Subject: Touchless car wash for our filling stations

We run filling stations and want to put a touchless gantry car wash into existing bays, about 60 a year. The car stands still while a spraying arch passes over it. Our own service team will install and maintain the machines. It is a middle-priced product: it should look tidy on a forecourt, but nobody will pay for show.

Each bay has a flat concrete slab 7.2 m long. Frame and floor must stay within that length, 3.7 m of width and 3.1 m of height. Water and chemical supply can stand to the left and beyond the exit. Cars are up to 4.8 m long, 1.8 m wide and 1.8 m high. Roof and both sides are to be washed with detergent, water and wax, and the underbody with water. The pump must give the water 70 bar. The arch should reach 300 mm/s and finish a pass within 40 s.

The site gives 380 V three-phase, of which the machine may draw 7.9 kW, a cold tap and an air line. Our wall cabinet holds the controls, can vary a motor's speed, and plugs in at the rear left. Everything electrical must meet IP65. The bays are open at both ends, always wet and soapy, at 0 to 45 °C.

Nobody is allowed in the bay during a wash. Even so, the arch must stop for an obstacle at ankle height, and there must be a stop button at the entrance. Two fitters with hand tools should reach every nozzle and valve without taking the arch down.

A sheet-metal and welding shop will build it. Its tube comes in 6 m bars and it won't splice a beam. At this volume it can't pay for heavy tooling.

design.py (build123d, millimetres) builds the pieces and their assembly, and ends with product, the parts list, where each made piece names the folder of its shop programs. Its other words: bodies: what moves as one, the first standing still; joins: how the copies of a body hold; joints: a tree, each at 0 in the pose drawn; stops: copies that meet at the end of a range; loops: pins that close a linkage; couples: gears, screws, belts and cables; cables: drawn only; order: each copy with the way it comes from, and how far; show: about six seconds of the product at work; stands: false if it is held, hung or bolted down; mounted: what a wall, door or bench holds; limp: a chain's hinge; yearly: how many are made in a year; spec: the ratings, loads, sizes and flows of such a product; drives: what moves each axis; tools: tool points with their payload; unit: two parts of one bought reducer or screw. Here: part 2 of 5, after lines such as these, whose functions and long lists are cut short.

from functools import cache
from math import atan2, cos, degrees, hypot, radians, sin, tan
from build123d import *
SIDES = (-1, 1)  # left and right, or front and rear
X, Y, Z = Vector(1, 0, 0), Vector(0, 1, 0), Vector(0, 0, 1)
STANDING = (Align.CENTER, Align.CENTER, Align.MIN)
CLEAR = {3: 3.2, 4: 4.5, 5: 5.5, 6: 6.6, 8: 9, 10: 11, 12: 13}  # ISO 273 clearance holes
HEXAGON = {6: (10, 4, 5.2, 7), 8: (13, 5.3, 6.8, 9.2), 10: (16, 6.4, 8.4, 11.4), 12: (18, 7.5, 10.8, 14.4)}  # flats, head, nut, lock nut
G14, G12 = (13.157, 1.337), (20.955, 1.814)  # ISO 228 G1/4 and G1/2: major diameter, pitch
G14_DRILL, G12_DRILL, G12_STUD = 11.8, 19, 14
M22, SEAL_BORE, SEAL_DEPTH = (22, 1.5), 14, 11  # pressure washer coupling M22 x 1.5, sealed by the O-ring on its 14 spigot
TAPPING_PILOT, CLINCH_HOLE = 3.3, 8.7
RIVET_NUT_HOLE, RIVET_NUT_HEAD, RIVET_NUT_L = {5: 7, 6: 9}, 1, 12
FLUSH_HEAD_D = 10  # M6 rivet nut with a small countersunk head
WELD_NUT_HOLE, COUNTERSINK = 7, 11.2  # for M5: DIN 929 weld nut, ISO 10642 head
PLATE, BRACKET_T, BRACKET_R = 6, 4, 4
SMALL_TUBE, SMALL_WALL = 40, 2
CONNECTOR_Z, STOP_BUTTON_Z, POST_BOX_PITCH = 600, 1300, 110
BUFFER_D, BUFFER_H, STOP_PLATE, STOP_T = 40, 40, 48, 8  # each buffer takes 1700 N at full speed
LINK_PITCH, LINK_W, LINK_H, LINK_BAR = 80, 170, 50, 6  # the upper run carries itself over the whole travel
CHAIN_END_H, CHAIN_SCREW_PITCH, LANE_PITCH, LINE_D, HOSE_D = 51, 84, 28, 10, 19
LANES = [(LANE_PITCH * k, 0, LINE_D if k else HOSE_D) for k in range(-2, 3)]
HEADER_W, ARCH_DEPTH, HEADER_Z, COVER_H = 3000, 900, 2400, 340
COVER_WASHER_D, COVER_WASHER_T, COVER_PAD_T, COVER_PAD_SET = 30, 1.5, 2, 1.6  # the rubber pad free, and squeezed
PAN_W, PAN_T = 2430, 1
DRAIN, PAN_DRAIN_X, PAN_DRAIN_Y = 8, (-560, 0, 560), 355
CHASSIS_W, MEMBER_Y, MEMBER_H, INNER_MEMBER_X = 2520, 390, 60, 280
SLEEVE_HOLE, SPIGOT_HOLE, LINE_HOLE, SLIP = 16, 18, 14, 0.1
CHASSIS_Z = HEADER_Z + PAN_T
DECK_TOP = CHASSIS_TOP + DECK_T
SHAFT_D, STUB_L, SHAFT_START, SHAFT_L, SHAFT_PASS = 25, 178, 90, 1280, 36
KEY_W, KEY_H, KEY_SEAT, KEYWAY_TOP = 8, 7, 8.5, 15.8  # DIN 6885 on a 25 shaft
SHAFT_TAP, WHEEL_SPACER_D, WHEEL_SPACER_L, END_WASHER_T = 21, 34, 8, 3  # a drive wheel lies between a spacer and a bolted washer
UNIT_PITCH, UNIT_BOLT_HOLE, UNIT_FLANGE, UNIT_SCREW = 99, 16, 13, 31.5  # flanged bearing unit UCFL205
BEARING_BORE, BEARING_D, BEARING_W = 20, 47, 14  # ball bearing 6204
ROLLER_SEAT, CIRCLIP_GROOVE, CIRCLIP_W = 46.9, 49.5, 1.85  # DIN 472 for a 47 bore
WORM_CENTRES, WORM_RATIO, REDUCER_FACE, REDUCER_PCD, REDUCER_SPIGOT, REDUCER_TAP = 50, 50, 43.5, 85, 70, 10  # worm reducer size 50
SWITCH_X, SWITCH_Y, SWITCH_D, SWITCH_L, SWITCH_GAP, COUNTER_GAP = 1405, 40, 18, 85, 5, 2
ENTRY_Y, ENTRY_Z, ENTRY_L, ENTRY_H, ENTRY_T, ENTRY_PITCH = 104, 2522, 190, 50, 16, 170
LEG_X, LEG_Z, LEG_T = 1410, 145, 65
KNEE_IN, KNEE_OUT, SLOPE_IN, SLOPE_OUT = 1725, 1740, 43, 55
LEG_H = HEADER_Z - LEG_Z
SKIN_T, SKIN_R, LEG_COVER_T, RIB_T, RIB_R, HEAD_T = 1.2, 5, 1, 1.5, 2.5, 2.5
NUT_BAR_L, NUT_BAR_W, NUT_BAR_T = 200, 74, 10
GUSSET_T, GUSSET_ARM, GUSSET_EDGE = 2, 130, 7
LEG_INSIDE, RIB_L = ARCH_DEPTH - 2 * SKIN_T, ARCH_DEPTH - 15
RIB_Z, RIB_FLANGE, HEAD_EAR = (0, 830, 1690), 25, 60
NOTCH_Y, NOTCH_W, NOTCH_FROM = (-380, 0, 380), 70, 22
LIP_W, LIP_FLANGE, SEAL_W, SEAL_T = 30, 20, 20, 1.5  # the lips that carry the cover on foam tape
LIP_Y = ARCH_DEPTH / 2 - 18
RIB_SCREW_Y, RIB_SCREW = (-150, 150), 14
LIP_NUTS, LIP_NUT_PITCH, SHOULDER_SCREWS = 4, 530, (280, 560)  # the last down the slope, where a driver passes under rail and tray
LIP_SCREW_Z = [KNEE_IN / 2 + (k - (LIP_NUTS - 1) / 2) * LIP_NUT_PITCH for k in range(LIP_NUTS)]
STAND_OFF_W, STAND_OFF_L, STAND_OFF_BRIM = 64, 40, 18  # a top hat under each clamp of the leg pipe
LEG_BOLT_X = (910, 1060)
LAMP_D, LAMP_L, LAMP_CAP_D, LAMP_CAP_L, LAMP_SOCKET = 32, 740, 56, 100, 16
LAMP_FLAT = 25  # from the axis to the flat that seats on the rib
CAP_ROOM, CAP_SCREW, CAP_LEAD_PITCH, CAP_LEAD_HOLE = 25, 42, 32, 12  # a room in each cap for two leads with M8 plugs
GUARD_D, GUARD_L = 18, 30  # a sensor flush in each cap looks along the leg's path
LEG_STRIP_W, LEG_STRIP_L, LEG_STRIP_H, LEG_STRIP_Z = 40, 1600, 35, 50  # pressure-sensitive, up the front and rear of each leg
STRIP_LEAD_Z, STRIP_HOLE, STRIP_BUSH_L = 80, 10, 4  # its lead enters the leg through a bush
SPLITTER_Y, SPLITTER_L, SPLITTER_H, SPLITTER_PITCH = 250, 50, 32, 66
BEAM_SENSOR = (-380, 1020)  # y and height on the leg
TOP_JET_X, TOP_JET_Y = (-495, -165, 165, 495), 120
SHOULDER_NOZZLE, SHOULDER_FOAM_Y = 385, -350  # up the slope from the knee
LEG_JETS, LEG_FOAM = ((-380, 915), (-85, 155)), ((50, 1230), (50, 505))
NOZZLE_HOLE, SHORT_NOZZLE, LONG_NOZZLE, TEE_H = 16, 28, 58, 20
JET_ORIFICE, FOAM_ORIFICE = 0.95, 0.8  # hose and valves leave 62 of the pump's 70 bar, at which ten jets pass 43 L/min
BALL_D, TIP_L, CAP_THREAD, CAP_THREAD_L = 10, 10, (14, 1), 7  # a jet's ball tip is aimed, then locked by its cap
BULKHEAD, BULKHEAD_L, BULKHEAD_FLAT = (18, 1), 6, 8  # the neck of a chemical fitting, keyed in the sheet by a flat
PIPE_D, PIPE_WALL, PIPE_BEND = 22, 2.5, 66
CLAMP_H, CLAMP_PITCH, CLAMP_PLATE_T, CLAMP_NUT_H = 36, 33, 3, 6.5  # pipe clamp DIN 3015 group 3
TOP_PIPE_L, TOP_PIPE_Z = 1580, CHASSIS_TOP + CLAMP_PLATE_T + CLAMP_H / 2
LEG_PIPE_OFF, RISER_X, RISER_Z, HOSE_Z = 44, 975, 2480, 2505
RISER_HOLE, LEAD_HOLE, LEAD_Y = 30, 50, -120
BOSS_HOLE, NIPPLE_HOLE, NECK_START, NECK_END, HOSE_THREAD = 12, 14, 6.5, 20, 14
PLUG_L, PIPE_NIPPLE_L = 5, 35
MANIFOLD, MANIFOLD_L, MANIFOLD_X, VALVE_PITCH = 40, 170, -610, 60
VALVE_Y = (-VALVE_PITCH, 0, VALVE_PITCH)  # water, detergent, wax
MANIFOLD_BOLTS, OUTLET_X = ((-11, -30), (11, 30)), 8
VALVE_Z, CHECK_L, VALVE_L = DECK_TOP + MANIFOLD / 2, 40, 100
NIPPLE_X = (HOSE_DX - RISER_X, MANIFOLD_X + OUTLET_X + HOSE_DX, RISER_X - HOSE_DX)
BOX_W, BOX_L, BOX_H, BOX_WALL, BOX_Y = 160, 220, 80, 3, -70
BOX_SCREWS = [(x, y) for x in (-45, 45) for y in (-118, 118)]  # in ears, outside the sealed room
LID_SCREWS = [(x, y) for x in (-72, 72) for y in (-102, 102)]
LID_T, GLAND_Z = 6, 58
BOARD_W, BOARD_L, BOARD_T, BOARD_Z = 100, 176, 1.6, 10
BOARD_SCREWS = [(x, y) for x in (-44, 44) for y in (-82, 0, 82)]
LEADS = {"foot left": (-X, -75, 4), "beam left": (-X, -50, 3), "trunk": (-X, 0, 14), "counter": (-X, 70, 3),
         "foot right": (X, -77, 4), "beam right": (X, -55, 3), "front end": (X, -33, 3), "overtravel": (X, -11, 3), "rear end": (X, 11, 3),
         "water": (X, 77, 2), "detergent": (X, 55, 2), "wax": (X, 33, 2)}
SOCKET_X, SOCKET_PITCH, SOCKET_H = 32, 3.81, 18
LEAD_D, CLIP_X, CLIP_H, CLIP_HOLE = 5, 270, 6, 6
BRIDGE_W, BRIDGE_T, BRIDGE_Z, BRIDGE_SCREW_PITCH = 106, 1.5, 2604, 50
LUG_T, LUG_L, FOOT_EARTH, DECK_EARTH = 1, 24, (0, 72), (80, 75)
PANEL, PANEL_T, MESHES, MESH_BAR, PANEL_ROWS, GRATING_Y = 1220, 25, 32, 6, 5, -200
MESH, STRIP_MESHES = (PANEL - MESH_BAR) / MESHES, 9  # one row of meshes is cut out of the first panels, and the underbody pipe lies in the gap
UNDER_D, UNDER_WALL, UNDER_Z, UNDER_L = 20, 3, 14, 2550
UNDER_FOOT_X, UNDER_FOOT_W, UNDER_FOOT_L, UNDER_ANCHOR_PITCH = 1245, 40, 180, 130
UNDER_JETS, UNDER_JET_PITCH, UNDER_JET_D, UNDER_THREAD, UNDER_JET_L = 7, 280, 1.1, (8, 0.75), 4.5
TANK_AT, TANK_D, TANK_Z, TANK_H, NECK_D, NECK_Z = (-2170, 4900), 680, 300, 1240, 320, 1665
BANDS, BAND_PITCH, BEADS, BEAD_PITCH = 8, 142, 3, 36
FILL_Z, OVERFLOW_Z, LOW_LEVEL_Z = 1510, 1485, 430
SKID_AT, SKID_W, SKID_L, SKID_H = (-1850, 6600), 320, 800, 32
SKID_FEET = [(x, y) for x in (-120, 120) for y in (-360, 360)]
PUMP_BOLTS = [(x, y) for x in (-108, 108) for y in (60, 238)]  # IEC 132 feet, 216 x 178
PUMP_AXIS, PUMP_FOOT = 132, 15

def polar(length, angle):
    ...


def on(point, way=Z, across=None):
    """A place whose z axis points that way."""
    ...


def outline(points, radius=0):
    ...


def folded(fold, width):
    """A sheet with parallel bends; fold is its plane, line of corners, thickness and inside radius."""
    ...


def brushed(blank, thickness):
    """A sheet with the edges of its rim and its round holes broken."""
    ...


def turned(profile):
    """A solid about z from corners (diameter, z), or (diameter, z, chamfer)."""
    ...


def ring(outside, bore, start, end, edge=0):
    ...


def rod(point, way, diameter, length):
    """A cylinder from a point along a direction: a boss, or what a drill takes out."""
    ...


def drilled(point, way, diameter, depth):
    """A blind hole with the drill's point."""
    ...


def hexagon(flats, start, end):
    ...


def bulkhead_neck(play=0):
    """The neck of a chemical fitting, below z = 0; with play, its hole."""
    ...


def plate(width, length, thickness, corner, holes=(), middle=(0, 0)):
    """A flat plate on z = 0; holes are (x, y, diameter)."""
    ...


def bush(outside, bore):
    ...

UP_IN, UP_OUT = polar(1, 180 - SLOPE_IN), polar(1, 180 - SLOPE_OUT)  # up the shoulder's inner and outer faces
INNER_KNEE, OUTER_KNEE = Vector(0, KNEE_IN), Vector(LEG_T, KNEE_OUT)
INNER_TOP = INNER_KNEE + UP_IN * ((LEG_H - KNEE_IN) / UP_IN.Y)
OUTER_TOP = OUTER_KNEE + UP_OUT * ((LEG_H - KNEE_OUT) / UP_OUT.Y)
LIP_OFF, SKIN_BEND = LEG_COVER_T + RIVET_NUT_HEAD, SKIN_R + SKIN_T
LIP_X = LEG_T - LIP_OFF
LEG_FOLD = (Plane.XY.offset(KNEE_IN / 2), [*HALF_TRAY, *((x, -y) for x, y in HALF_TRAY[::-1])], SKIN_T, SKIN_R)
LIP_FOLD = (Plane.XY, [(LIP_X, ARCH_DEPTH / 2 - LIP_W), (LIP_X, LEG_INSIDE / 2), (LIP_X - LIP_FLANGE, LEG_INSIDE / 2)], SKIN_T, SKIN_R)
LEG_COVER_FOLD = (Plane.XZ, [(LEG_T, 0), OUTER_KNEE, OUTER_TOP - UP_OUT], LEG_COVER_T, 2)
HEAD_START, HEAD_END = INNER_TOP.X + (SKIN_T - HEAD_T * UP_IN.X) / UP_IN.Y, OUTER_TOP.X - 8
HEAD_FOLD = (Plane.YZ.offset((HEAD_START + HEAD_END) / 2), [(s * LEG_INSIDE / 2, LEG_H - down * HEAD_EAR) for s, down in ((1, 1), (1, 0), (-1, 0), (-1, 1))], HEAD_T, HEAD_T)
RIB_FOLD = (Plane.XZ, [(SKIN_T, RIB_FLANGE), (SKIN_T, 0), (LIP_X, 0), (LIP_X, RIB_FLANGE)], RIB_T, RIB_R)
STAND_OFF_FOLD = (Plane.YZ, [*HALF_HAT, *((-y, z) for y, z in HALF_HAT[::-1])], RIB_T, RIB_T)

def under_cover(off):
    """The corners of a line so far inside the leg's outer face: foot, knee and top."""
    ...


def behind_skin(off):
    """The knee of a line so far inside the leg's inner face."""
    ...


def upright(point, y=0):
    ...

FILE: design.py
SHOULDER_IN, SHOULDER_OUT = upright(Z.cross(UP_IN)), upright(UP_OUT.cross(Z))  # square to the shoulder's faces
LIP_SCREWS = [*((Vector(LEG_T, 0, z), X) for z in LIP_SCREW_Z), *((upright(OUTER_TOP - UP_OUT * down), SHOULDER_OUT) for down in SHOULDER_SCREWS)]
LEG_SCREWS, SLOPE_SCREWS = ([(p + Y * (s * LIP_Y), way) for p, way in LIP_SCREWS if way == face for s in SIDES] for face in (X, SHOULDER_OUT))
RIB_SCREWS = [[(Vector(LEG_T, y, z + RIB_SCREW), X) for y in RIB_SCREW_Y] for z in RIB_Z]
LEG_COVER_SCREWS = sum(RIB_SCREWS, LEG_SCREWS + SLOPE_SCREWS)
LAMP_CAP_Y = LAMP_L / 2 + 0.5 - LAMP_SOCKET
LAMP_SCREW_Y = LAMP_CAP_Y + CAP_SCREW


def leg_ports(side, shoulder_y, spots):
    """Where nozzles sit on the inner skin and the way they point, from the top down."""
    return [(upright(INNER_KNEE + UP_IN * SHOULDER_NOZZLE, side * shoulder_y), SHOULDER_IN), *((Vector(0, side * y, z), -X) for y, z in spots)]


def jet_ports(side):
    return leg_ports(side, 0, LEG_JETS)


def foam_ports(side):
    return leg_ports(side, SHOULDER_FOAM_Y, LEG_FOAM)


def along_skin(way):
    return Z if way == -X else upright(UP_IN)


def beam_port(side):
    return Vector(0, side * BEAM_SENSOR[0], BEAM_SENSOR[1]), -X


def leg_pipe_path(side):
    """The corners of a leg's pressure pipe, from its nipple down past the three jets."""
    off = SKIN_T + LEG_PIPE_OFF
    shoulder, upper, lower = (point - way * off for point, way in jet_ports(side))
    riser, knee = (shoulder + upright(UP_IN) * ((x - shoulder.X) / UP_IN.X) for x in (RISER_X - LEG_X, off))
    above, below = upper + Z * 65, upper - Z * 165
    return [Vector(riser.X, 0, RISER_Z - PIPE_NIPPLE_L - LEG_Z), riser, knee, Vector(off, 0, RIB_Z[-1] - 180), above, below, lower + (lower - below).normalized() * 50]


def leg_pipe_holes(side):
    return [(point - way * (SKIN_T + LEG_PIPE_OFF - PIPE_D / 2), -way, BOSS_HOLE, PIPE_D / 2 - 3) for point, way in jet_ports(side)]


def tray_holes(side, face, screws=()):
    """For the nozzles in a tray's face, and the rivet nuts in its lips."""
    return [*(rod(point + way, -way, NOZZLE_HOLE, 3) for point, way in jet_ports(side) if way == face),
            *(on(point - way * SKIN_T, -way, along_skin(way)) * bulkhead_neck(0.3) for point, way in foam_ports(side) if way == face),
            *(rod(point, -way, RIVET_NUT_HOLE[5], 5) for point, way in screws)]


def leg_tray(side):
    with BuildPart(mode=Mode.PRIVATE) as part:
        add(folded(LEG_FOLD, KNEE_IN))
        add(tray_holes(side, -X), mode=Mode.SUBTRACT)
        add(rod(beam_port(side)[0], X, 12.5, SKIN_T), mode=Mode.SUBTRACT)
        add([rod((LEG_T / 2, s * ARCH_DEPTH / 2, STRIP_LEAD_Z), -Y * s, STRIP_HOLE, SKIN_T) for s in SIDES], mode=Mode.SUBTRACT)
    return part.part


def shoulder_wedge(inset):
    """The shoulder's form, so far inside its faces and running on past both ends."""
    inner, (_, outer, _) = behind_skin(inset), under_cover(LIP_OFF + inset)
    with BuildPart(mode=Mode.PRIVATE) as part:
        with BuildSketch(Plane.XZ):
            add(outline([inner - UP_IN * 60, outer - UP_OUT * 60, outer + UP_OUT * 900, inner + UP_IN * 900]))
        extrude(amount=ARCH_DEPTH / 2 - inset, both=True)
        fillet([edge for up in (UP_IN, UP_OUT) for edge in part.edges().filter_by(Axis((0, 0, 0), upright(up)))], SKIN_BEND - inset)
    return part.part


def shoulder_tray(side):
    """Its sides widen from the knee up. Face and lips end square to the sheet, as the laser cuts them."""
    inward, outward = UP_IN.cross(Z) * SKIN_BEND, UP_OUT.cross(Z) * SKIN_BEND
    _, lip_foot, lip_top = under_cover(LIP_OFF + SKIN_BEND)
    face_top = INNER_TOP - UP_IN * (inward.Y / UP_IN.Y)
    with BuildPart(mode=Mode.PRIVATE) as part:
        add(shoulder_wedge(0))
        add(shoulder_wedge(SKIN_T), mode=Mode.SUBTRACT)
        with BuildSketch(Plane.XZ):
            add(outline([INNER_KNEE - inward, INNER_KNEE + inward, INNER_KNEE + X * 10, (lip_foot.X, KNEE_IN), lip_foot, lip_foot + outward * 2,
                         lip_top + outward * 2, lip_top, face_top + inward, face_top - inward]))
        extrude(amount=ARCH_DEPTH, both=True, mode=Mode.INTERSECT)
        with Locations(on(upright(OUTER_KNEE), SHOULDER_OUT, Y)):  # open between the lips
            Box(ARCH_DEPTH - 2 * LIP_W, LEG_H, 20, mode=Mode.SUBTRACT)
        add(tray_holes(side, SHOULDER_IN, SLOPE_SCREWS), mode=Mode.SUBTRACT)
    return part.part


def leg_pipe(side):
    path = leg_pipe_path(side)
    with BuildPart(mode=Mode.PRIVATE) as part:
        with BuildLine() as line:
            FilletPolyline(*path, radius=PIPE_BEND)
        with BuildSketch(Plane(path[0])):
            Circle(PIPE_D / 2)
            Circle(PIPE_D / 2 - PIPE_WALL, mode=Mode.SUBTRACT)
        sweep(path=line.wire())
        add([rod(point - way, way, d, depth + 1) for point, way, d, depth in leg_pipe_holes(side)], mode=Mode.SUBTRACT)
    return part.part


@cache
def make_left_leg_tray():
    return brushed(leg_tray(-1), SKIN_T)


@cache
def make_right_leg_tray():
    return brushed(leg_tray(1), SKIN_T)


@cache
def make_left_shoulder():
    return brushed(shoulder_tray(-1), SKIN_T)


@cache
def make_right_shoulder():
    return brushed(shoulder_tray(1), SKIN_T)


@cache
def make_left_leg_pipe():
    return leg_pipe(-1)


@cache
def make_right_leg_pipe():
    return leg_pipe(1)


@cache
def make_lip_angle():
    """Spot welded inside a leg's side once the ribs are in; about its middle, so that it suits both sides"""
    with BuildPart() as part:
        add(folded(LIP_FOLD, KNEE_IN))
        with Locations(Plane.YZ), Locations((LIP_Y, 0)), GridLocations(0, LIP_NUT_PITCH, 1, LIP_NUTS):
            Hole(RIVET_NUT_HOLE[5] / 2)
    return part.part


@cache
def make_knee_gusset():
    """Spot welded inside the sides of leg and shoulder, where it backs their seam"""
    inner, (_, outer, _) = behind_skin(GUSSET_EDGE), under_cover(LIP_OFF + GUSSET_EDGE)
    foot, edge = KNEE_IN - GUSSET_ARM, LIP_X - LIP_FLANGE - 2
    with BuildPart() as part:
        with BuildSketch():
            add(outline([(inner.X, foot), (edge, foot), (edge, KNEE_IN + 2), outer, outer + UP_IN * GUSSET_ARM, inner + UP_IN * GUSSET_ARM, inner], 3))
        extrude(amount=GUSSET_T / 2, both=True)
    return part.part


def rib_channel():
    with BuildPart(mode=Mode.PRIVATE) as part:
        add(folded(RIB_FOLD, RIB_L))
        add([rod(point, -way, RIVET_NUT_HOLE[5], 5) for point, way in RIB_SCREWS[0]], mode=Mode.SUBTRACT)
        with BuildSketch():  # notches for the tray's lips
            with Locations([(LIP_X, s * ARCH_DEPTH / 2) for s in SIDES]):
                Rectangle(6 * RIB_T, 2 * LIP_W + 12)
        extrude(amount=RIB_FLANGE, mode=Mode.SUBTRACT)
    return part.part


@cache
def make_leg_rib():
    with BuildPart() as part:
        add(rib_channel())
        with BuildSketch():  # notches for the pipe and leads
            with Locations([(LEG_T, y) for y in NOTCH_Y]):
                RectangleRounded(2 * (LEG_T - NOTCH_FROM), NOTCH_W, 8)
        extrude(amount=RIB_FLANGE, mode=Mode.SUBTRACT)
    return part.part


@cache
def make_foot_rib():
    """Closes and drains the leg, and carries its lamp and splitter."""
    with BuildPart() as part:
        add(rib_channel())
        with Locations([(LEG_T / 2, s * LAMP_SCREW_Y) for s in SIDES]):
            Hole(WELD_NUT_HOLE / 2)
            with GridLocations(0, CAP_LEAD_PITCH, 1, 2):
                Hole(CAP_LEAD_HOLE / 2 + 3)  # wider than the plastic cap's, which keeps the leads off the steel
        with Locations([(LEG_T / 2, s * SPLITTER_Y) for s in SIDES]), GridLocations(0, SPLITTER_PITCH, 1, 2):
            Hole(TAPPING_PILOT / 2)
        with Locations((LEG_T / 2, 0)), GridLocations(0, 170, 1, 5):
            Hole(DRAIN / 2)
    return part.part


@cache
def make_clamp_stand():
    return folded(STAND_OFF_FOLD, STAND_OFF_L)


@cache
def make_leg_head():
    """Closes the shoulder's top; its ears are spot welded inside the sides"""
    root = Vector(HEAD_START + 12, LEG_H - 2 * HEAD_T)
    tip = root - UP_IN * (HEAD_EAR / UP_IN.Y)
    with BuildPart() as part:
        add(folded(HEAD_FOLD, HEAD_END - HEAD_START))
        for s in SIDES:  # the ears follow the slope
            with BuildSketch(Plane.XZ.offset(s * LEG_INSIDE / 2)):
                add(outline([(root.X, LEG_H), (HEAD_START, LEG_H), (HEAD_START, tip.Y), tip, root]))
            extrude(amount=4 * HEAD_T, both=True, mode=Mode.SUBTRACT)
        with BuildSketch(Plane.XY.offset(LEG_H)):
            with Locations([(x - LEG_X, s * MEMBER_Y) for x in LEG_BOLT_X for s in SIDES]):
                Circle(CLEAR[10] / 2)
            with Locations((RISER_X - LEG_X, 0)):
                with Locations((100, 0)):  # the pipe slides in from outside
                    SlotCenterToCenter(200, RISER_HOLE)
                with GridLocations(0, 2 * abs(LEAD_Y), 1, 2):
                    Circle(LEAD_HOLE / 2 + 5)
        extrude(amount=-HEAD_T, mode=Mode.SUBTRACT)
    return part.part


NUT_BAR_X = sum(LEG_BOLT_X) / 2
NUT_BAR_TAPS = [(x - NUT_BAR_X, 0, 10) for x in LEG_BOLT_X]  # M10


def nut_bar_blank(*holes):
    return plate(NUT_BAR_L, NUT_BAR_W, NUT_BAR_T, 5, holes, (0, (LEG_INSIDE - NUT_BAR_W) / 2 - 2 * HEAD_T - MEMBER_Y))


@cache
def make_nut_bar():
    """Leads the pull of two leg bolts into an ear of the head"""
    return nut_bar_blank(*NUT_BAR_TAPS)


def leg_cover_blank():
    with BuildPart() as part:
        add(folded(LEG_COVER_FOLD, ARCH_DEPTH - 2 * SKIN_BEND))
        add([rod(point + way, -way, CLEAR[5] + 0.5, 3) for point, way in LEG_COVER_SCREWS], mode=Mode.SUBTRACT)
    return part.part


@cache
def make_leg_cover():
    return brushed(leg_cover_blank(), LEG_COVER_T)


GUARD_BACK = LAMP_CAP_L - GUARD_L
LAMP_CAP = ([(LAMP_CAP_D, 0, 2), (LAMP_CAP_D, LAMP_CAP_L, 4)],
            [(LAMP_D + 0.3, 0, 1), (LAMP_D + 0.3, LAMP_SOCKET), (CAP_ROOM, LAMP_SOCKET), (CAP_ROOM, GUARD_BACK), (0, GUARD_BACK), (0, LAMP_CAP_L)])
CAP_SCREW_HOLE = ((-LAMP_CAP_D / 2, 0, CAP_SCREW), X, CLEAR[5], LAMP_CAP_D / 2 + LAMP_FLAT)
CAP_WAYS = [*(((LAMP_FLAT, 0, CAP_SCREW + s * CAP_LEAD_PITCH / 2), -X, CAP_LEAD_HOLE, LAMP_FLAT - 5) for s in SIDES),
            ((-LAMP_CAP_D / 2, 0, CAP_SCREW - CAP_LEAD_PITCH / 2), X, 4, LAMP_FLAT - 5)]  # two for the leads, and a drain


@cache
def make_lamp_cap():
    with BuildPart() as part:
        add(bush(*LAMP_CAP))
        split(bisect_by=Plane.YZ.offset(LAMP_FLAT), keep=Keep.BOTTOM)
        add([rod(*way) for way in CAP_WAYS], mode=Mode.SUBTRACT)
        add(rod((0, 0, GUARD_BACK), Z, GUARD_D, GUARD_L), mode=Mode.SUBTRACT)  # M18 x 1
        with Locations(on(CAP_SCREW_HOLE[0], -X)):
            CounterSinkHole(CLEAR[5] / 2, COUNTERSINK / 2, counter_sink_angle=90)
    return part.part


# ---------------------------------------------------------------- plumbing

TOP_BOSS_L, NIPPLE_L = TOP_PIPE_Z - CHASSIS_Z, HOSE_Z - TOP_PIPE_Z  # from the pipe's axis
BOSS_BORE, NIPPLE_BORE, BOSS_THREAD, BOSS_DRILLED = 6, 10, 12, 16
TOP_PIPE_HOLES = [*(((x, 0, -PIPE_D / 2), Z, BOSS_HOLE, 8) for x in TOP_JET_X), *(((x, 0, PIPE_D / 2), -Z, NIPPLE_HOLE, 8) for x in NIPPLE_X)]
UNDER_JET_X = [(k - (UNDER_JETS - 1) / 2) * UNDER_JET_PITCH for k in range(UNDER_JETS)]
UNDER_TOP = UNDER_Z + UNDER_D / 2
HALF_STRAP = [(UNDER_D / 2, UNDER_TOP), (UNDER_D / 2 + UNDER_TOP, 0), (UNDER_FOOT_L / 2, 0)]
PIPE_FOOT_FOLD = (Plane.YZ, [*((-y, z) for y, z in HALF_STRAP[::-1]), *HALF_STRAP], BRACKET_T, BRACKET_R)
SKID_FOLD = (Plane.XZ, [(SKID_W / 2, -SKID_H), (SKID_W / 2, 0), (-SKID_W / 2, 0), (-SKID_W / 2, -SKID_H)], BRACKET_T, BRACKET_R)
# Manifold ports: mouth, direction, drill, its depth, thread, its depth
MANIFOLD_PORTS = [*(((-MANIFOLD / 2, y, 0), X, G12_DRILL, 20, G12, G12_STUD + 3) for y in VALVE_Y),
                  *(((OUTLET_X, y, MANIFOLD / 2), -Z, G14_DRILL, 25, G14, 12.5) for y in VALVE_Y),
                  ((0, MANIFOLD_L / 2, 0), -Y, 9, MANIFOLD_L / 2 - 3, (10, 1), 10)]
MANIFOLD_WAYS = [((-MANIFOLD / 2, y, 0), X, 11, 29) for y in VALVE_Y]


def stub_outline(hole, length):
    """A branch whose neck is welded into a hole in a pipe; z runs from the pipe's axis."""
    return [(hole - SLIP, NECK_START, 0.3), (hole - SLIP, NECK_END - 4), (PIPE_D, NECK_END + 1), (PIPE_D, length, 1)]


def nozzle_boss(length):
    with BuildPart(mode=Mode.PRIVATE) as part:
        add(bush(stub_outline(BOSS_HOLE, length), [(BOSS_BORE, NECK_START), (BOSS_BORE, length)]))
        add(drilled((0, 0, length), -Z, G14_DRILL, BOSS_DRILLED), mode=Mode.SUBTRACT)
        add(rod((0, 0, length), -Z, G14[0], BOSS_THREAD), mode=Mode.SUBTRACT)  # G1/4
    return part.part


def straight_pipe(outside, wall, length, holes):
    with BuildPart(mode=Mode.PRIVATE) as part:
        with BuildSketch(Plane.YZ):
            Circle(outside / 2)
            Circle(outside / 2 - wall, mode=Mode.SUBTRACT)
        extrude(amount=length / 2, both=True)
        add([rod(Vector(point) - way, way, d, depth + 1) for point, way, d, depth in holes], mode=Mode.SUBTRACT)
    return part.part


@cache
def make_top_boss():
    return nozzle_boss(TOP_BOSS_L)


@cache
def make_leg_boss():
    return nozzle_boss(LEG_PIPE_OFF)


def nipple_bore(start, end):
    """Bored out at its mouth for the spigot of a hose nut."""
    return [(NIPPLE_BORE, start), (NIPPLE_BORE, end - SEAL_DEPTH), (SEAL_BORE, end - SEAL_DEPTH), (SEAL_BORE, end, 0.8)]


HOSE_NIPPLE = (stub_outline(NIPPLE_HOLE, NIPPLE_L), nipple_bore(NECK_START, NIPPLE_L))
PLUG_D = PIPE_D - 2 * PIPE_WALL - 0.3
PIPE_PLUG = ([(PLUG_D, -PLUG_L, 0.5), (PLUG_D, 0), (PIPE_D, 0), (PIPE_D, PLUG_L)], [(0, -PLUG_L), (0, PLUG_L)])
PIPE_NIPPLE = ([(PLUG_D, -PLUG_L, 0.5), (PLUG_D, 0), (PIPE_D, 0), (PIPE_D, PIPE_NIPPLE_L, 1)], nipple_bore(-PLUG_L, PIPE_NIPPLE_L))


@cache
def make_hose_nipple():
    return bush(*HOSE_NIPPLE)


@cache
def make_pipe_nipple():
    return bush(*PIPE_NIPPLE)


@cache
def make_pipe_plug():
    return bush(*PIPE_PLUG)


@cache
def make_top_pipe():
    return straight_pipe(PIPE_D, PIPE_WALL, TOP_PIPE_L, TOP_PIPE_HOLES)


@cache
def make_underbody_pipe():
    return straight_pipe(UNDER_D, UNDER_WALL, UNDER_L, [((x, 0, UNDER_D / 2), -Z, UNDER_THREAD[0], UNDER_D / 2) for x in UNDER_JET_X])


@cache
def make_pipe_foot():
    """A strap over the underbody pipe, with an anchor on each side."""
    with BuildPart() as part:
        add(folded(PIPE_FOOT_FOLD, UNDER_FOOT_W))
        with GridLocations(0, UNDER_ANCHOR_PITCH, 1, 2):
            Hole(7)
    return part.part


@cache
def make_manifold():
    """Water passes alone; detergent and wax meet in a gallery that feeds both chemical lines."""
    with BuildPart() as part:
        Box(MANIFOLD, MANIFOLD_L, MANIFOLD)
        for mouth, way, drill, depth, (major, _), threaded in MANIFOLD_PORTS:
            add(drilled(mouth, way, drill, depth), mode=Mode.SUBTRACT)
            add(rod(mouth, way, major, threaded), mode=Mode.SUBTRACT)
        add([drilled(*way) for way in MANIFOLD_WAYS], mode=Mode.SUBTRACT)
        with Locations(*MANIFOLD_BOLTS):
            Hole(CLEAR[6] / 2)
    return part.part


def pump_skid_blank():
    with BuildPart() as part:
        add(folded(SKID_FOLD, SKID_L))
        with Locations(SKID_FEET):
            Hole(CLEAR[8] / 2)
        with Locations(PUMP_BOLTS):
            Hole(CLEAR[10] / 2)
    return part.part


@cache
def make_pump_skid():
    return brushed(pump_skid_blank(), BRACKET_T)


@cache
def make_board():
    with BuildPart() as part:
        Box(BOARD_W, BOARD_L, BOARD_T, align=STANDING)
        with Locations(BOARD_SCREWS):
            Hole(CLEAR[3] / 2)
    return part.part


# ---------------------------------------------------------------- bought: fasteners and bearings

WASHERS = {8: (8.4, 16, 1.6), 12: (13, 24, 2.5)}  # ISO 7089
WASHER_T, THIN_WASHER_T, SET_SCREW_L, SWITCH_NUT_T = 6, WASHERS[12][2], 10, 4


def chamfered_hexagon(flats, height):
    edge = flats * 0.08
    return hexagon(flats, 0, height) & turned([(0, 0), (flats - 0.1, 0), (flats * 1.2, edge), (flats * 1.2, height - edge), (flats - 0.1, height), (0, height)])


@cache
def make_bolt(d, length):
    with BuildPart() as part:
        add(chamfered_hexagon(*HEXAGON[d][:2]))
        add(turned([(0, -length), (d, -length, 0.6), (d, 0), (0, 0)]))
    return part.part


@cache
def make_lock_nut(d):
    flats, _, height, overall = HEXAGON[d]
    with BuildPart() as part:
        add(chamfered_hexagon(flats, height))
        add(turned([(0, height), (flats * 0.94, height), (flats * 0.8, overall), (0, overall)]))
        Hole(d / 2)
    return part.part


@cache
def make_plain_nut(d, flats, height):
    with BuildPart() as part:
        add(hexagon(flats, 0, height))
        Hole(d / 2)
    return part.part


@cache
def make_washer():
    return ring(30, CLEAR[12], 0, WASHER_T)


@cache
def make_end_washer():
    return ring(WHEEL_SPACER_D, CLEAR[10], 0, END_WASHER_T)


@cache
def make_tube_plug():
    """Its ribs are left off"""
    width, height = SMALL_TUBE - 2 * SMALL_WALL, MEMBER_H - 2 * SMALL_WALL
    with BuildPart() as part:
        add(plate(SMALL_TUBE, MEMBER_H, 3, 2 * SMALL_WALL))
        with BuildSketch():
            RectangleRounded(width, height, SMALL_WALL)
            Rectangle(width - 4, height - 4, mode=Mode.SUBTRACT)
        extrude(amount=-14)
    return part.part


@cache
def make_plain_washer(d):
    bore, outside, thickness = WASHERS[d]
    return ring(outside, bore, 0, thickness)


@cache
def make_circlip():
    with BuildPart() as part:
        add(ring(CIRCLIP_GROOVE, 41.5, 0, CIRCLIP_W - 0.1))
        Box(CIRCLIP_GROOVE, 12, 5, align=(Align.MIN, Align.CENTER, Align.CENTER), mode=Mode.SUBTRACT)
    return part.part


@cache
def make_cap_screw(d, length):
    head = 1.5 * d + 1
    with BuildPart() as part:
        add(turned([(0, -length), (d, -length, 0.5), (d, 0), (head, 0), (head, d, 0.4), (0, d)]))
        add(hexagon(round(0.8 * d), 0.45 * d, d), mode=Mode.SUBTRACT)
    return part.part


@cache
def make_pan_screw(d, length, head, height, point):
    with BuildPart() as part:
        add(turned([(0, -length), (d - point, -length), (d, point - length), (d, 0), (head, 0), (head, height / 2), (head * 0.6, height), (0, height)]))
        with Locations((0, 0, height)), PolarLocations(0, 2, angular_range=180):
            Box(head / 2, head / 9, height, mode=Mode.SUBTRACT)
    return part.part


@cache
def make_countersunk_screw(d, length):
    with BuildPart() as part:
        add(turned([(0, -length), (d, -length, 0.6), (d, (d - COUNTERSINK) / 2), (COUNTERSINK, 0), (0, 0)]))
        add(hexagon(0.6 * d, -0.4 * d, 0), mode=Mode.SUBTRACT)
    return part.part


@cache
def make_set_screw(d, length=SET_SCREW_L):
    with BuildPart() as part:
        add(turned([(0, -length), (d, -length, 0.6), (d, 0), (0, 0)]))
        add(hexagon(d / 2, -3.9, 0), mode=Mode.SUBTRACT)
    return part.part


@cache
def make_clinch_nut(d, shank, body, height):
    return turned([(d, -0.9), (shank, -0.9), (shank, 0), (body, 0), (body, height), (d, height)])


@cache
def make_weld_nut():
    with BuildPart() as part:
        add([hexagon(10, 0, 4), rod((0, 0, 0), -Z, WELD_NUT_HOLE - SLIP, 0.7)])
        Hole(2.5)
    return part.part


@cache
def make_cover_washer(thickness):
    return ring(COVER_WASHER_D, 6.4, 0, thickness)


@cache
def make_button_screw(d, length, head):
    height = 0.55 * d
    with BuildPart() as part:
        add(turned([(0, -length), (d, -length, 0.6), (d, 0), (head, 0), (head, 0.15 * height), (0.9 * head, 0.4 * height), (0.4 * head, height), (0, height)]))
        add(hexagon(0.6 * d, 0.3 * height, height), mode=Mode.SUBTRACT)
    return part.part

@cache
def make_rivet_nut(d, wall, flush=False):
    """As set, with its bulge behind the wall."""
    hole = RIVET_NUT_HOLE[d]
    flat_head = [(hole, 0), (hole + 3, 0), (hole + 3, RIVET_NUT_HEAD), (d, RIVET_NUT_HEAD)]
    flush_head = [(hole, (hole - FLUSH_HEAD_D) / 2), (FLUSH_HEAD_D, 0), (d, 0)]
    return turned([(d, -RIVET_NUT_L), (hole, -RIVET_NUT_L), (hole, -wall - 1.5), (hole + 2, -wall - 1), (hole + 2, -wall), (hole, -wall),
                   *(flush_head if flush else flat_head)])


@cache
def make_anchor(grip):
    """Stud, washer and nut; the wedge inside the slab is left off"""
    with BuildPart() as part:
        add(turned([(0, -grip), (12, -grip), (12, 0), (24, 0), (24, THIN_WASHER_T), (12, THIN_WASHER_T), (12, 35, 1), (0, 35)]))
        add(hexagon(HEXAGON[12][0], THIN_WASHER_T, THIN_WASHER_T + HEXAGON[12][2]))
    return part.part


@cache
def make_buffer():
    return turned([(0, -20), (8, -20, 0.6), (8, 0), (BUFFER_D, 0), (BUFFER_D, BUFFER_H, 3), (0, BUFFER_H)])


@cache
def make_key(length):
    with BuildPart() as part:
        with BuildSketch():
            SlotOverall(length - 0.2, KEY_W - 0.02)
        extrude(amount=KEY_H)
    return part.part


@cache
def make_inner_ring():
    return ring(28.6, BEARING_BORE, 0, BEARING_W)


@cache
def make_outer_ring():
    """With its two seals, which lie a little below its faces."""
    return turned([(28.8, 0.5), (40, 0.5), (40, 0), (BEARING_D, 0), (BEARING_D, BEARING_W), (40, BEARING_W), (40, BEARING_W - 0.5), (28.8, BEARING_W - 0.5)])


@cache
def make_unit_housing():
    with BuildPart() as part:
        with BuildSketch():
            Circle(34)
            SlotCenterToCenter(UNIT_PITCH, 31)
            add(outline([(55, 14), (12.5, 31), (-12.5, 31), (-55, 14), (-55, -14), (-12.5, -31), (12.5, -31), (55, -14)]))
        extrude(amount=UNIT_FLANGE)
        add(turned([(0, UNIT_FLANGE), (66, UNIT_FLANGE), (63, 27, 2), (0, 27)]))
        Hole(17.05)
        with GridLocations(UNIT_PITCH, 0, 2, 1):
            Hole(UNIT_BOLT_HOLE / 2)
    return part.part


@cache
def make_unit_insert():
    with BuildPart() as part:
        add(ring(34, SHAFT_D, 1.7, 35.8, 0.5))
        add(rod((0, 0, UNIT_SCREW), X, 6, 20), mode=Mode.SUBTRACT)
    return part.part


# ---------------------------------------------------------------- bought: gearmotor, about its hollow shaft

WORM = on((0, 0, WORM_CENTRES), Y)
REDUCER_BOLTS = [Vector(REDUCER_FACE, *tuple(polar(REDUCER_PCD / 2, 45 + 90 * k))[:2]) for k in range(4)]
MOTOR_GLAND, MOTOR_EARTH = Vector(-135, 165, WORM_CENTRES), Vector(-130, 192, WORM_CENTRES - 26)


@cache
def make_reducer_housing():
    with BuildPart() as part:
        with BuildSketch(Plane.YZ):
            with Locations((0, 12)):
                RectangleRounded(120, 144, 14)
        extrude(amount=36, both=True)
        with Locations((0, 0, 84)), GridLocations(12, 0, 5, 1):  # cooling ribs
            Box(6, 80, 12, mode=Mode.SUBTRACT)
        add([rod((-x, 0, 0), X, d, 2 * x) for x, d in ((REDUCER_FACE, 104), (REDUCER_FACE + 2.5, REDUCER_SPIGOT))])
        add(WORM * turned([(0, 50), (56, 50), (56, 70), (105, 70, 2), (105, 80), (0, 80)]))  # IEC 71 B14 flange
        add([rod((-20, 0, 0), X, 86, 40), rod((-50, 0, 0), X, 40.1, 100)], mode=Mode.SUBTRACT)
        add(WORM * turned([(0, -50), (17.1, -50), (17.1, -30.3), (28, -30.3), (28, 30.3), (17.1, 30.3), (17.1, 80), (0, 80)]), mode=Mode.SUBTRACT)
        add([rod(point, -X, 8, REDUCER_TAP) for point in REDUCER_BOLTS], mode=Mode.SUBTRACT)
    return part.part


@cache
def make_worm_wheel():
    with BuildPart() as part:
        add(turned([(SHAFT_D, -46), (40, -46), (40, -19.7), (50, -19.7), (50, -12), (76, -12), (76, 12), (50, 12), (50, 19.7), (40, 19.7), (40, 46), (SHAFT_D, 46)]))
        Box(KEYWAY_TOP, KEY_W, 100, align=(Align.MIN, Align.CENTER, Align.CENTER), mode=Mode.SUBTRACT)
    return part.part


@cache
def make_motor_rotor():
    """Worm, shaft, cage and fan."""
    with BuildPart() as part:
        add(turned([(0, -48), (17, -48), (17, -30), (23, -30), (23, 30), (17, 30), (17, 130), (66, 130), (66, 205), (17, 205), (17, 262), (30, 262), (30, 282), (0, 282)]))
        with Locations((0, 0, 272)), PolarLocations(32, 7):
            Box(44, 2, 18)
    return part.part


@cache
def make_motor_stator():
    return turned([(76, 108), (104, 108, 5), (104, 130), (110, 130), (110, 205), (104, 205), (104, 227, 5), (76, 227), (76, 205), (66.6, 205), (66.6, 130), (76, 130)])


@cache
def make_motor_frame():
    with BuildPart() as part:
        add(turned([(17.1, 80), (120, 80), (120, 240), (138, 240), (138, 295, 12), (0, 295), (0, 293), (135, 293, 11), (135, 255), (17.1, 255),
                    (17.1, 238), (110, 238), (110, 94), (17.1, 94)]))
        with Locations((0, 0, 166)), PolarLocations(64, 24):
            Box(10, 3, 136)
        with Locations((-86, 0, MOTOR_GLAND.Y)):  # terminal box
            Box(58, 84, 84)
        add([rod((tip.X, WORM_CENTRES - tip.Z, tip.Y), X, d, 22) for tip, d in ((MOTOR_GLAND, 24), (MOTOR_EARTH, 15))])
    return part.part


# ---------------------------------------------------------------- bought: drag chain

def chain_link(height, dividers):
    """Pins at y = 0 and eyes one pitch on; the stop lugs inside its cheeks are left off"""
    inner, middle, radius = LINK_W / 2 - 10, LINK_W / 2 - 5, LINK_H / 2 - 0.5
    with BuildPart(mode=Mode.PRIVATE) as part:
        for s in SIDES:
            with BuildSketch(Plane.YZ.offset(s * inner)):
                with Locations((LINK_PITCH / 8, 0)):
                    SlotCenterToCenter(LINK_PITCH / 4, 2 * radius)
            extrude(amount=s * 4.8)
            with BuildSketch(Plane.YZ.offset(s * middle)):
                with Locations((LINK_PITCH, 0)):
                    Circle(radius)
                    Rectangle(LINK_PITCH - 20, 2 * radius, align=(Align.MAX, Align.CENTER))
                    Circle(8.1, mode=Mode.SUBTRACT)
                Circle(radius + 1, mode=Mode.SUBTRACT)
            extrude(amount=s * 5)
            add(rod((s * inner, 0, 0), X * s, 16, 10))
        with Locations((0, LINK_PITCH / 2, 0)):  # cross bars, and dividers beside the pressure hose
            Box(LINK_W, 30, height)
            Box(2 * inner, 30, LINK_H - 2 * LINK_BAR, mode=Mode.SUBTRACT)
            if dividers:
                with GridLocations(32, 0, 2, 1):
                    Box(3, 20, LINK_H - LINK_BAR)
    return part.part


@cache
def make_chain_link():
    return chain_link(LINK_H, dividers=True)


@cache
def make_chain_end():
    with BuildPart() as part:
        add(chain_link(CHAIN_END_H, dividers=False))
        with Locations((0, LINK_PITCH / 2)), GridLocations(CHAIN_SCREW_PITCH, 0, 2, 1):
            Hole(CLEAR[6] / 2)
    return part.part


@cache
def make_cable_clamp():
    """A slit block; the window of a chain end squeezes it by a tenth on to the five lines."""
    with BuildPart() as part:
        with BuildSketch(Plane.XZ):
            Rectangle(LINK_W - 20, LINK_H - 2 * LINK_BAR + 4)
            for x, y, d in LANES:
                with Locations((x, y)):
                    Circle(d / 2, mode=Mode.SUBTRACT)
        extrude(amount=15, both=True)
        with GridLocations(CHAIN_SCREW_PITCH, 0, 2, 1):  # the two nuts lock it in
            Hole(6.5)
    return part.part


@cache
def make_entry_clamp():
    return plate(ENTRY_L, ENTRY_H, ENTRY_T, 5, [*LANES, *((s * ENTRY_PITCH / 2, 0, CLEAR[6]) for s in SIDES)])


# ---------------------------------------------------------------- bought: nozzles, valves and hoses

MALE_L, HOSE_NUT_L, HOSE_BORE, COIL_TOP = 10, 12, 10, 72
ADAPTER_L, PUSH_IN_L = HOSE_Z - DECK_TOP - MANIFOLD, 20


def nozzle_stem(head, start, end, edge):
    with BuildPart(mode=Mode.PRIVATE) as part:
        add(turned([(0, -MALE_L), (G14[0], -MALE_L, 0.7), (G14[0], 0), (12, 0), (12, start), (head, start), (head, end, edge), (0, end)]))
        add(hexagon(19, 0, 7))
    return part.part


@cache
def make_jet_nozzle(length):
    """The body, with a seat for the ball of its tip."""
    centre = length - TIP_L
    with BuildPart() as part:
        add(nozzle_stem(CAP_THREAD[0], centre - CAP_THREAD_L - 2, centre - 1, 0.5))
        Hole(BOSS_BORE / 2)
        with Locations((0, 0, centre)):
            Sphere(BALL_D / 2, mode=Mode.SUBTRACT)
    return part.part


@cache
def make_jet_tip(slot):
    """About the centre of its ball. The slot spreads the jet along x: the deeper, the wider."""
    with BuildPart() as part:
        Sphere(BALL_D / 2)
        Cylinder(3, TIP_L, align=STANDING)
        add(rod((0, 0, TIP_L - 3), -Z, 3.5, BALL_D + TIP_L), mode=Mode.SUBTRACT)
        Hole(JET_ORIFICE / 2)
        with Locations((0, 0, TIP_L)):
            Box(BALL_D, JET_ORIFICE + 0.4, 2 * slot, mode=Mode.SUBTRACT)
    return part.part


@cache
def make_nozzle_cap():
    with BuildPart() as part:
        add(hexagon(17, -CAP_THREAD_L, 2.8))
        add(rod((0, 0, 0.5), -Z, CAP_THREAD[0], BALL_D), mode=Mode.SUBTRACT)
        Sphere(BALL_D / 2, mode=Mode.SUBTRACT)
    return part.part


@cache
def make_foam_nozzle(reach):
    """A full cone needs no aiming. It seats on the neck of its fitting."""
    length = reach - BULKHEAD_L + PAN_T
    with BuildPart() as part:
        add(nozzle_stem(15, length - 12, length, 2))
        add(rod((0, 0, -MALE_L), Z, BOSS_BORE, length + MALE_L - 2), mode=Mode.SUBTRACT)
        Hole(FOAM_ORIFICE / 2)
    return part.part


@cache
def make_underbody_nozzle():
    """Turned by its slot until that lies along the pipe, and locked by the thread sealant."""
    proud = PANEL_T - UNDER_TOP
    with BuildPart() as part:
        add(ring(UNDER_THREAD[0], UNDER_JET_D, -UNDER_JET_L, proud))
        add(rod((0, 0, -1), -Z, 4, UNDER_JET_L), mode=Mode.SUBTRACT)
        Box(2 * UNDER_THREAD[0], UNDER_JET_D + 0.4, proud, align=STANDING, mode=Mode.SUBTRACT)
    return part.part


@cache
def make_nozzle_holder(arms):
    """A push-in bulkhead tee or elbow for 8 mm tube, which runs along x."""
    with BuildPart() as part:
        add([hexagon(22, 0, 8), bulkhead_neck()])
        Cylinder(6, TEE_H, align=STANDING)
        add(rod((18, 0, TEE_H), -X, 15, 18 + 9 * arms))
        add([rod((18, 0, TEE_H), -X, 8.2, 22 * arms), rod((0, 0, 0), Z, BOSS_BORE, TEE_H), rod((0, 0, -BULKHEAD_L), Z, G14[0], MALE_L + 2)], mode=Mode.SUBTRACT)
    return part.part


@cache
def make_push_in_fitting():
    with BuildPart() as part:
        add(turned([(0, -MALE_L), (G14[0], -MALE_L, 0.7), (G14[0], 0), (15, 0), (15, PUSH_IN_L, 1), (0, PUSH_IN_L)]))
        add(hexagon(17, 0, 8))
        Hole(BOSS_BORE / 2)
        add(rod((0, 0, 4), Z, 8.2, PUSH_IN_L), mode=Mode.SUBTRACT)
    return part.part


HOSE_END_L = 35


def nut_room():
    """The inside of a hose nut, round its spigot; the O-ring is drawn as one with the spigot"""
    return turned([(0, 1 - SEAL_DEPTH), (SEAL_BORE, 1 - SEAL_DEPTH, 0.8), (SEAL_BORE, 0), (M22[0], 0), (M22[0], -HOSE_NUT_L), (0, -HOSE_NUT_L)])


def crimped_end(nut):
    with BuildPart(mode=Mode.PRIVATE) as part:
        add(nut)
        Cylinder(11, HOSE_END_L, align=STANDING)
        Hole(HOSE_BORE / 2)
        add(nut_room(), mode=Mode.SUBTRACT)
    return part.part


@cache
def make_hose_end():
    """Its nut is round and knurled, so that it turns clear of the slab."""
    return crimped_end([ring(27, 0, -HOSE_NUT_L, 2, 0.5), hexagon(24, 2, 8)])


@cache
def make_flushing_cap():
    with BuildPart() as part:
        add([ring(27, 0, -HOSE_NUT_L, 4, 0.5), hexagon(17, 4, 12)])
        add(nut_room(), mode=Mode.SUBTRACT)
    return part.part


@cache
def make_hose(span, drop):
    """A half loop whose first end hangs so much lower."""
    with BuildPart() as part:
        with BuildSketch(Plane.XY.offset(HOSE_END_L + 10)):
            with Locations((-span / 2, 0)):
                Circle(HOSE_D / 2)
                Circle(HOSE_BORE / 2, mode=Mode.SUBTRACT)
        revolve(axis=Axis((0, 0, HOSE_END_L + 10), Y), revolution_arc=180)
        for x, down in ((-span / 2, drop), (span / 2, 0)):
            with Locations((x, 0, -down)):
                add([crimped_end(hexagon(27, -HOSE_NUT_L, 8)), ring(HOSE_D, HOSE_BORE, HOSE_END_L, HOSE_END_L + 10 + down)])
    return part.part


@cache
def make_hose_adapter():
    with BuildPart() as part:
        add(turned([(0, -MALE_L), (G14[0], -MALE_L, 0.7), (G14[0], 0), (M22[0], 0), (M22[0], ADAPTER_L, 1), (0, ADAPTER_L)]))
        add(hexagon(24, 0, ADAPTER_L - HOSE_THREAD))
        Hole(4)
        add(rod((0, 0, ADAPTER_L), -Z, SEAL_BORE, SEAL_DEPTH), mode=Mode.SUBTRACT)
    return part.part


UNION_FACE = CHECK_L - G12_STUD


@cache
def make_check_valve():
    """Its nut draws the stud of a solenoid valve against the gasket on its collar, so that the valve needn't turn."""
    with BuildPart() as part:
        add(hexagon(27, 0, UNION_FACE - 7))
        add([rod((0, 0, 0), -Z, G12[0], G12_STUD), rod((0, 0, 0), Z, 15, UNION_FACE), rod((0, 0, UNION_FACE), -Z, 18.4, 3)])
        Hole(HOSE_BORE / 2)
    return part.part


@cache
def make_union_nut():
    with BuildPart() as part:
        add(hexagon(27, UNION_FACE - 6, CHECK_L - 2))
        Hole(7.6)
        add(rod((0, 0, UNION_FACE - 3), Z, G12[0], CHECK_L), mode=Mode.SUBTRACT)
    return part.part


@cache
def make_solenoid_valve():
    with BuildPart() as part:
        Box(32, 36, 70, align=STANDING)
        add([rod((0, 0, 0), -Z, G12[0], G12_STUD), rod((0, 0, 70), Z, 23, VALVE_L - 70), rod((0, 0, 35), X, 34, 55)])
        add(hexagon(27, 70, 80))
        with Locations((COIL_TOP, 0, 35)):  # DIN 43650 plug
            Box(18, 22, 22, align=(Align.MAX, Align.CENTER, Align.CENTER))
        Hole(HOSE_BORE / 2)
    return part.part


@cache
def make_clamp_half():
    with BuildPart() as part:
        with Locations((0, 0, 0.4)):
            add(plate(30, 50, CLAMP_H / 2 - 0.4, 5, [(0, s * CLAMP_PITCH / 2, CLEAR[6]) for s in SIDES]))
        add(rod((-20, 0, 0), X, PIPE_D, 40), mode=Mode.SUBTRACT)
        add([rod((0, s * CLAMP_PITCH / 2, CLAMP_H / 2), -Z, 12, CLAMP_NUT_H + 0.5) for s in SIDES], mode=Mode.SUBTRACT)
    return part.part


@cache
def make_clamp_plate():
    with BuildPart() as part:
        add(plate(30, 50, CLAMP_PLATE_T, 5))
        with GridLocations(0, CLAMP_PITCH, 1, 2):
            Cylinder(5.9, CLAMP_PLATE_T + CLAMP_NUT_H, align=STANDING)
            Hole(3)
    return part.part


# ---------------------------------------------------------------- bought: electrics

BEAM_SENSOR_IN = 24
STOP_GLAND, STOP_BUTTON = Vector(-20, 30, -55), Vector(-47, 34, 0)
CONNECTOR_GLANDS = [Vector(x, y, -60) for x, y in ((-30, 25), (-30, 60), (30, 130), (-30, 95), (-30, 130), (30, 25), (30, 95))]


@cache
def make_proximity_switch():
    return turned([(0, 0), (SWITCH_D, 0, 0.5), (SWITCH_D, SWITCH_L - 6), (12, SWITCH_L - 6), (12, SWITCH_L), (0, SWITCH_L)])


@cache
def make_beam_sensor():
    with BuildPart() as part:
        add(turned([(0, 0), (12, 0), (12, 30, 1), (0, 30)]))
        with Locations((0, 0, -BEAM_SENSOR_IN)):
            Box(18, 18, BEAM_SENSOR_IN, align=STANDING)
    return part.part


@cache
def make_lamp_tube():
    return ring(LAMP_D, 0, -LAMP_L / 2, LAMP_L / 2, 1)


@cache
def make_guard_sensor():
    return ring(GUARD_D, 0, 0, GUARD_L, 0.5)


@cache
def make_leg_strip():
    """Its lead leaves by a bush in its back, near its lower end."""
    with BuildPart() as part:
        add(plate(LEG_STRIP_W, LEG_STRIP_L, LEG_STRIP_H, 6))
        add(rod((0, LEG_STRIP_L / 2 + LEG_STRIP_Z - STRIP_LEAD_Z, 0), -Z, STRIP_HOLE - 0.5, STRIP_BUSH_L))
    return part.part


@cache
def make_splitter():
    with BuildPart() as part:
        add([plate(22, SPLITTER_L, SPLITTER_H, 3), plate(14, SPLITTER_PITCH + 14, 3, 3, [(0, s * SPLITTER_PITCH / 2, CLEAR[4]) for s in SIDES])])
    return part.part


@cache
def make_cover_seal():
    """Foam tape at its full thickness; the cover squeezes it by a third, and seats on the rivet nuts."""
    with BuildPart() as part:
        add(folded((Plane.XZ, under_cover(LIP_OFF - SEAL_T), SEAL_T, 2), SEAL_W))
        add([rod(point, -way, RIVET_NUT_HOLE[5] + 4, 8) for point, way in LIP_SCREWS], mode=Mode.SUBTRACT)
    return part.part


@cache
def make_grommet(hole, wall):
    return turned([(hole - 5, -wall - 2), (hole + 2, -wall - 2, 1.5), (hole + 2, -wall), (hole, -wall), (hole, 0), (hole + 6, 0), (hole + 6, 2, 1), (hole - 5, 2)])


@cache
def make_cable_clip():
    """Its barb snaps through a sheet below z = 0; the lead runs along x."""
    with BuildPart() as part:
        add(turned([(0, -BRIDGE_T - 4), (4, -BRIDGE_T - 4), (CLIP_HOLE + 1, -BRIDGE_T), (CLIP_HOLE - SLIP, -BRIDGE_T), (CLIP_HOLE - SLIP, 0), (12, 0), (12, 1.5), (5, 3), (0, 3)]))
        Box(1.6, 10, 10, align=(Align.CENTER, Align.CENTER, Align.MAX), mode=Mode.SUBTRACT)
        with Locations(on((0, 0, CLIP_H), X)):
            add(ring(LEAD_D + 3, LEAD_D, -3, 3))
    return part.part


@cache
def make_earth_lug():
    """A ring terminal; its wire leaves along x."""
    with BuildPart() as part:
        add(plate(LUG_L - 4, 11, LUG_T, 5, [(0, 0, CLEAR[6])], (LUG_L / 2 - 7.5, 0)))
        add(rod((LUG_L, 0, 3), -X, 5.6, 12))
    return part.part


def gland_size(poles):
    return 16 if poles > 4 else 12


def gland_seat(lead):
    way, y, _ = LEADS[lead]
    return way * (BOX_W / 2) + Vector(0, y, GLAND_Z)


@cache
def make_gland(d):
    with BuildPart() as part:
        add(turned([(0, -8), (d, -8), (d, 5.5), (d + 4.8, 5.5), (d + 4.8, d + 4), (d - 0.4, d + 10), (0, d + 10)]))
        add(hexagon(d + 3, 0, 3.5))
        Hole((d - 5.6) / 2)
    return part.part


@cache
def make_junction_box():
    with BuildPart() as part:
        add([plate(BOX_W, BOX_L, BOX_H, 6), plate(BOX_W - 50, BOX_L + 32, BOX_WALL, 5, [(x, y, 5) for x, y in BOX_SCREWS])])
        with BuildSketch(Plane.XY.offset(BOX_WALL)):
            Rectangle(BOX_W - 2 * BOX_WALL, BOX_L - 2 * BOX_WALL)
            with Locations(LID_SCREWS):
                RectangleRounded(16, 16, 5, mode=Mode.SUBTRACT)
        extrude(amount=BOX_H, mode=Mode.SUBTRACT)
        with Locations(BOARD_SCREWS):
            add(ring(7, 3, BOX_WALL, BOARD_Z))
        add([rod((x, y, BOX_H), -Z, 4, 14) for x, y in LID_SCREWS], mode=Mode.SUBTRACT)
        add([rod(gland_seat(lead), -way, gland_size(poles), BOX_WALL) for lead, (way, _, poles) in LEADS.items()], mode=Mode.SUBTRACT)
    return part.part


@cache
def make_junction_lid():
    return plate(BOX_W, BOX_L, LID_T, 6, [(x, y, CLEAR[4]) for x, y in LID_SCREWS])


@cache
def make_socket(poles):
    """A keyed header with its plug in it."""
    with BuildPart() as part:
        Box(7.3, poles * SOCKET_PITCH + 1.4, 9, align=STANDING)
        with Locations((0, 0, 9)):
            Box(11, poles * SOCKET_PITCH + 0.8, SOCKET_H - 9, align=STANDING)
    return part.part


def post_box(width, depth, height, glands, shift=0):
    """A sealed box with two ears, its back on y = 0."""
    with BuildPart(mode=Mode.PRIVATE) as part:
        with Locations(on((0, 0, 0), Y)):
            add(plate(width, height, depth, 6, middle=(shift, 0)))
            add(plate(20, POST_BOX_PITCH + 20, 4, 4, [(0, s * POST_BOX_PITCH / 2, 5) for s in SIDES]))
        add([rod(tip, Z, 20, 25) for tip in glands])
    return part.part


@cache
def make_base_connector():
    with BuildPart() as part:
        add(post_box(90, 150, 90, CONNECTOR_GLANDS))
        with Locations((0, 160, 0)):  # socket for the cabinet's plug
            Box(76, 20, 44)
            Box(68, 20, 36, mode=Mode.SUBTRACT)
    return part.part


@cache
def make_stop_station():
    return post_box(54, 68, 68, [STOP_GLAND], STOP_GLAND.X)


@cache
def make_stop_button():
    """Faces out of the bay, so that a hand on it is clear of the leg's path."""
    return turned([(0, 0), (22, 0), (22, 14), (40, 16), (40, 28, 4), (0, 28)])


# ---------------------------------------------------------------- bought: grating, tank, pump set and vessels

TANK_OUTLET, TANK_HINGE = Vector(0, 420, TANK_Z - 70), Vector(-NECK_D / 2 - 7, 0, NECK_Z - 10)
TANK_LID_D, TANK_LID_OPEN = 420, 126
FILL_SEAT, LEVEL_SEAT = Vector(10 - TANK_D / 2, 0, FILL_Z), Vector(0, TANK_D / 2 + 14, LOW_LEVEL_Z)  # G1/2 sockets
FILL_TAIL = FILL_SEAT + Vector(-35, 0, -40)
PUMP_INLET, PUMP_OUTLET, UNDER_OUTLET = Vector(125, -380, 105), Vector(125, -400, 155), Vector(175, -410, 155)
PUMP_FLANGE_BOLTS = [Vector(35 * i, -110, PUMP_AXIS + 85 * j) for i in SIDES for j in SIDES]
PUMP_HEAD_BOLTS = [Vector(85, -205 + 72 * i, PUMP_AXIS + 30 * j) for i in SIDES for j in SIDES]
UNDER_COIL, PUMP_GLAND = Vector(175, -375, 215), Vector(0, 70, PUMP_AXIS + 165)


@cache
def make_grating(rows):
    """So many rows of meshes, about their middle."""
    cells = [Face.make_rect(MESH - MESH_BAR, MESH - MESH_BAR, Plane(place)) for place in GridLocations(MESH, MESH, MESHES, rows)]
    with BuildPart() as part:
        extrude(Face.make_rect(PANEL, rows * MESH + MESH_BAR).cut(*cells), amount=PANEL_T, dir=Z, clean=False)
    return part.part


@cache
def make_water_tank():
    beads = [TANK_Z + 90 + BAND_PITCH * band + BEAD_PITCH * k for band in range(BANDS) for k in range(BEADS)]
    seams = [TANK_Z + 14, TANK_Z + TANK_H - 14]  # where the ends are rolled on
    wall = [(30, TANK_Z - 20), (TANK_D - 80, TANK_Z), (TANK_D, TANK_Z),
            *((TANK_D + out, z + up) for z in sorted(beads + seams) for out, up in ((0, -11), (12, -3), (12, 3), (0, 11))),
            (TANK_D, TANK_Z + TANK_H), (TANK_D - 60, TANK_Z + TANK_H + 40), (NECK_D, NECK_Z - 30), (NECK_D, NECK_Z)]
    with BuildPart() as part:
        add(turned(wall + [(d - 2, min(z + (1 if z <= TANK_Z else -1 if NECK_Z > z > TANK_Z + TANK_H else 0), NECK_Z)) for d, z in wall[::-1]]))
        add([rod((0, 0, TANK_Z - 19), -Z, 44, 75), rod(TANK_OUTLET, -Y, 34, TANK_OUTLET.Y), rod(TANK_OUTLET - Y * 20, -Y, 48, 50)])  # outlet and ball valve
        with Locations(TANK_OUTLET + Vector(0, -45, 20)):
            Cylinder(7, 16, align=STANDING)
            with Locations((0, 35, 16)):
                Box(18, 100, 4, align=STANDING)
        with Locations([on(TANK_HINGE, Y * s) for s in SIDES]):  # hinge eyes
            add(ring(18, 12, 15, 25))
        add([rod((0, 0, TANK_Z), -Z, 30, 86), rod(TANK_OUTLET, -Y, 26, TANK_OUTLET.Y)], mode=Mode.SUBTRACT)
        overflow = Vector(0, TANK_D / 2 - 5, OVERFLOW_Z)
        add([rod(FILL_SEAT, -X, 28, 48), rod(FILL_TAIL, Z, 18, 40), rod(LEVEL_SEAT, -Y, 28, 18), rod(overflow, Y, 34, 60)])
        add([rod(FILL_SEAT, -X, G12[0], 44), rod(FILL_TAIL, Z, 12, 40), rod(LEVEL_SEAT, -Y, G12[0], 18), rod(overflow, Y, 30, 60)], mode=Mode.SUBTRACT)
    return part.part


@cache
def make_float_valve():
    """Its float rises inside the skirt, toward +x"""
    with BuildPart() as part:
        add([rod((0, 0, 0), -Z, G12[0], G12_STUD), hexagon(27, 0, 8), rod((0, 0, 0), Z, 24, 45), rod((18, 0, 45), -X, 50, 110)])
        add([rod((0, 0, 45), -Z, 12, 60), rod((14, 0, 45), -X, 45, 110)], mode=Mode.SUBTRACT)
    return part.part


@cache
def make_level_switch():
    with BuildPart() as part:
        add([rod((0, 0, 0), -Z, G12[0], G12_STUD), rod((0, 0, 20), -Z, 17, 100), hexagon(27, 0, 8)])
    return part.part
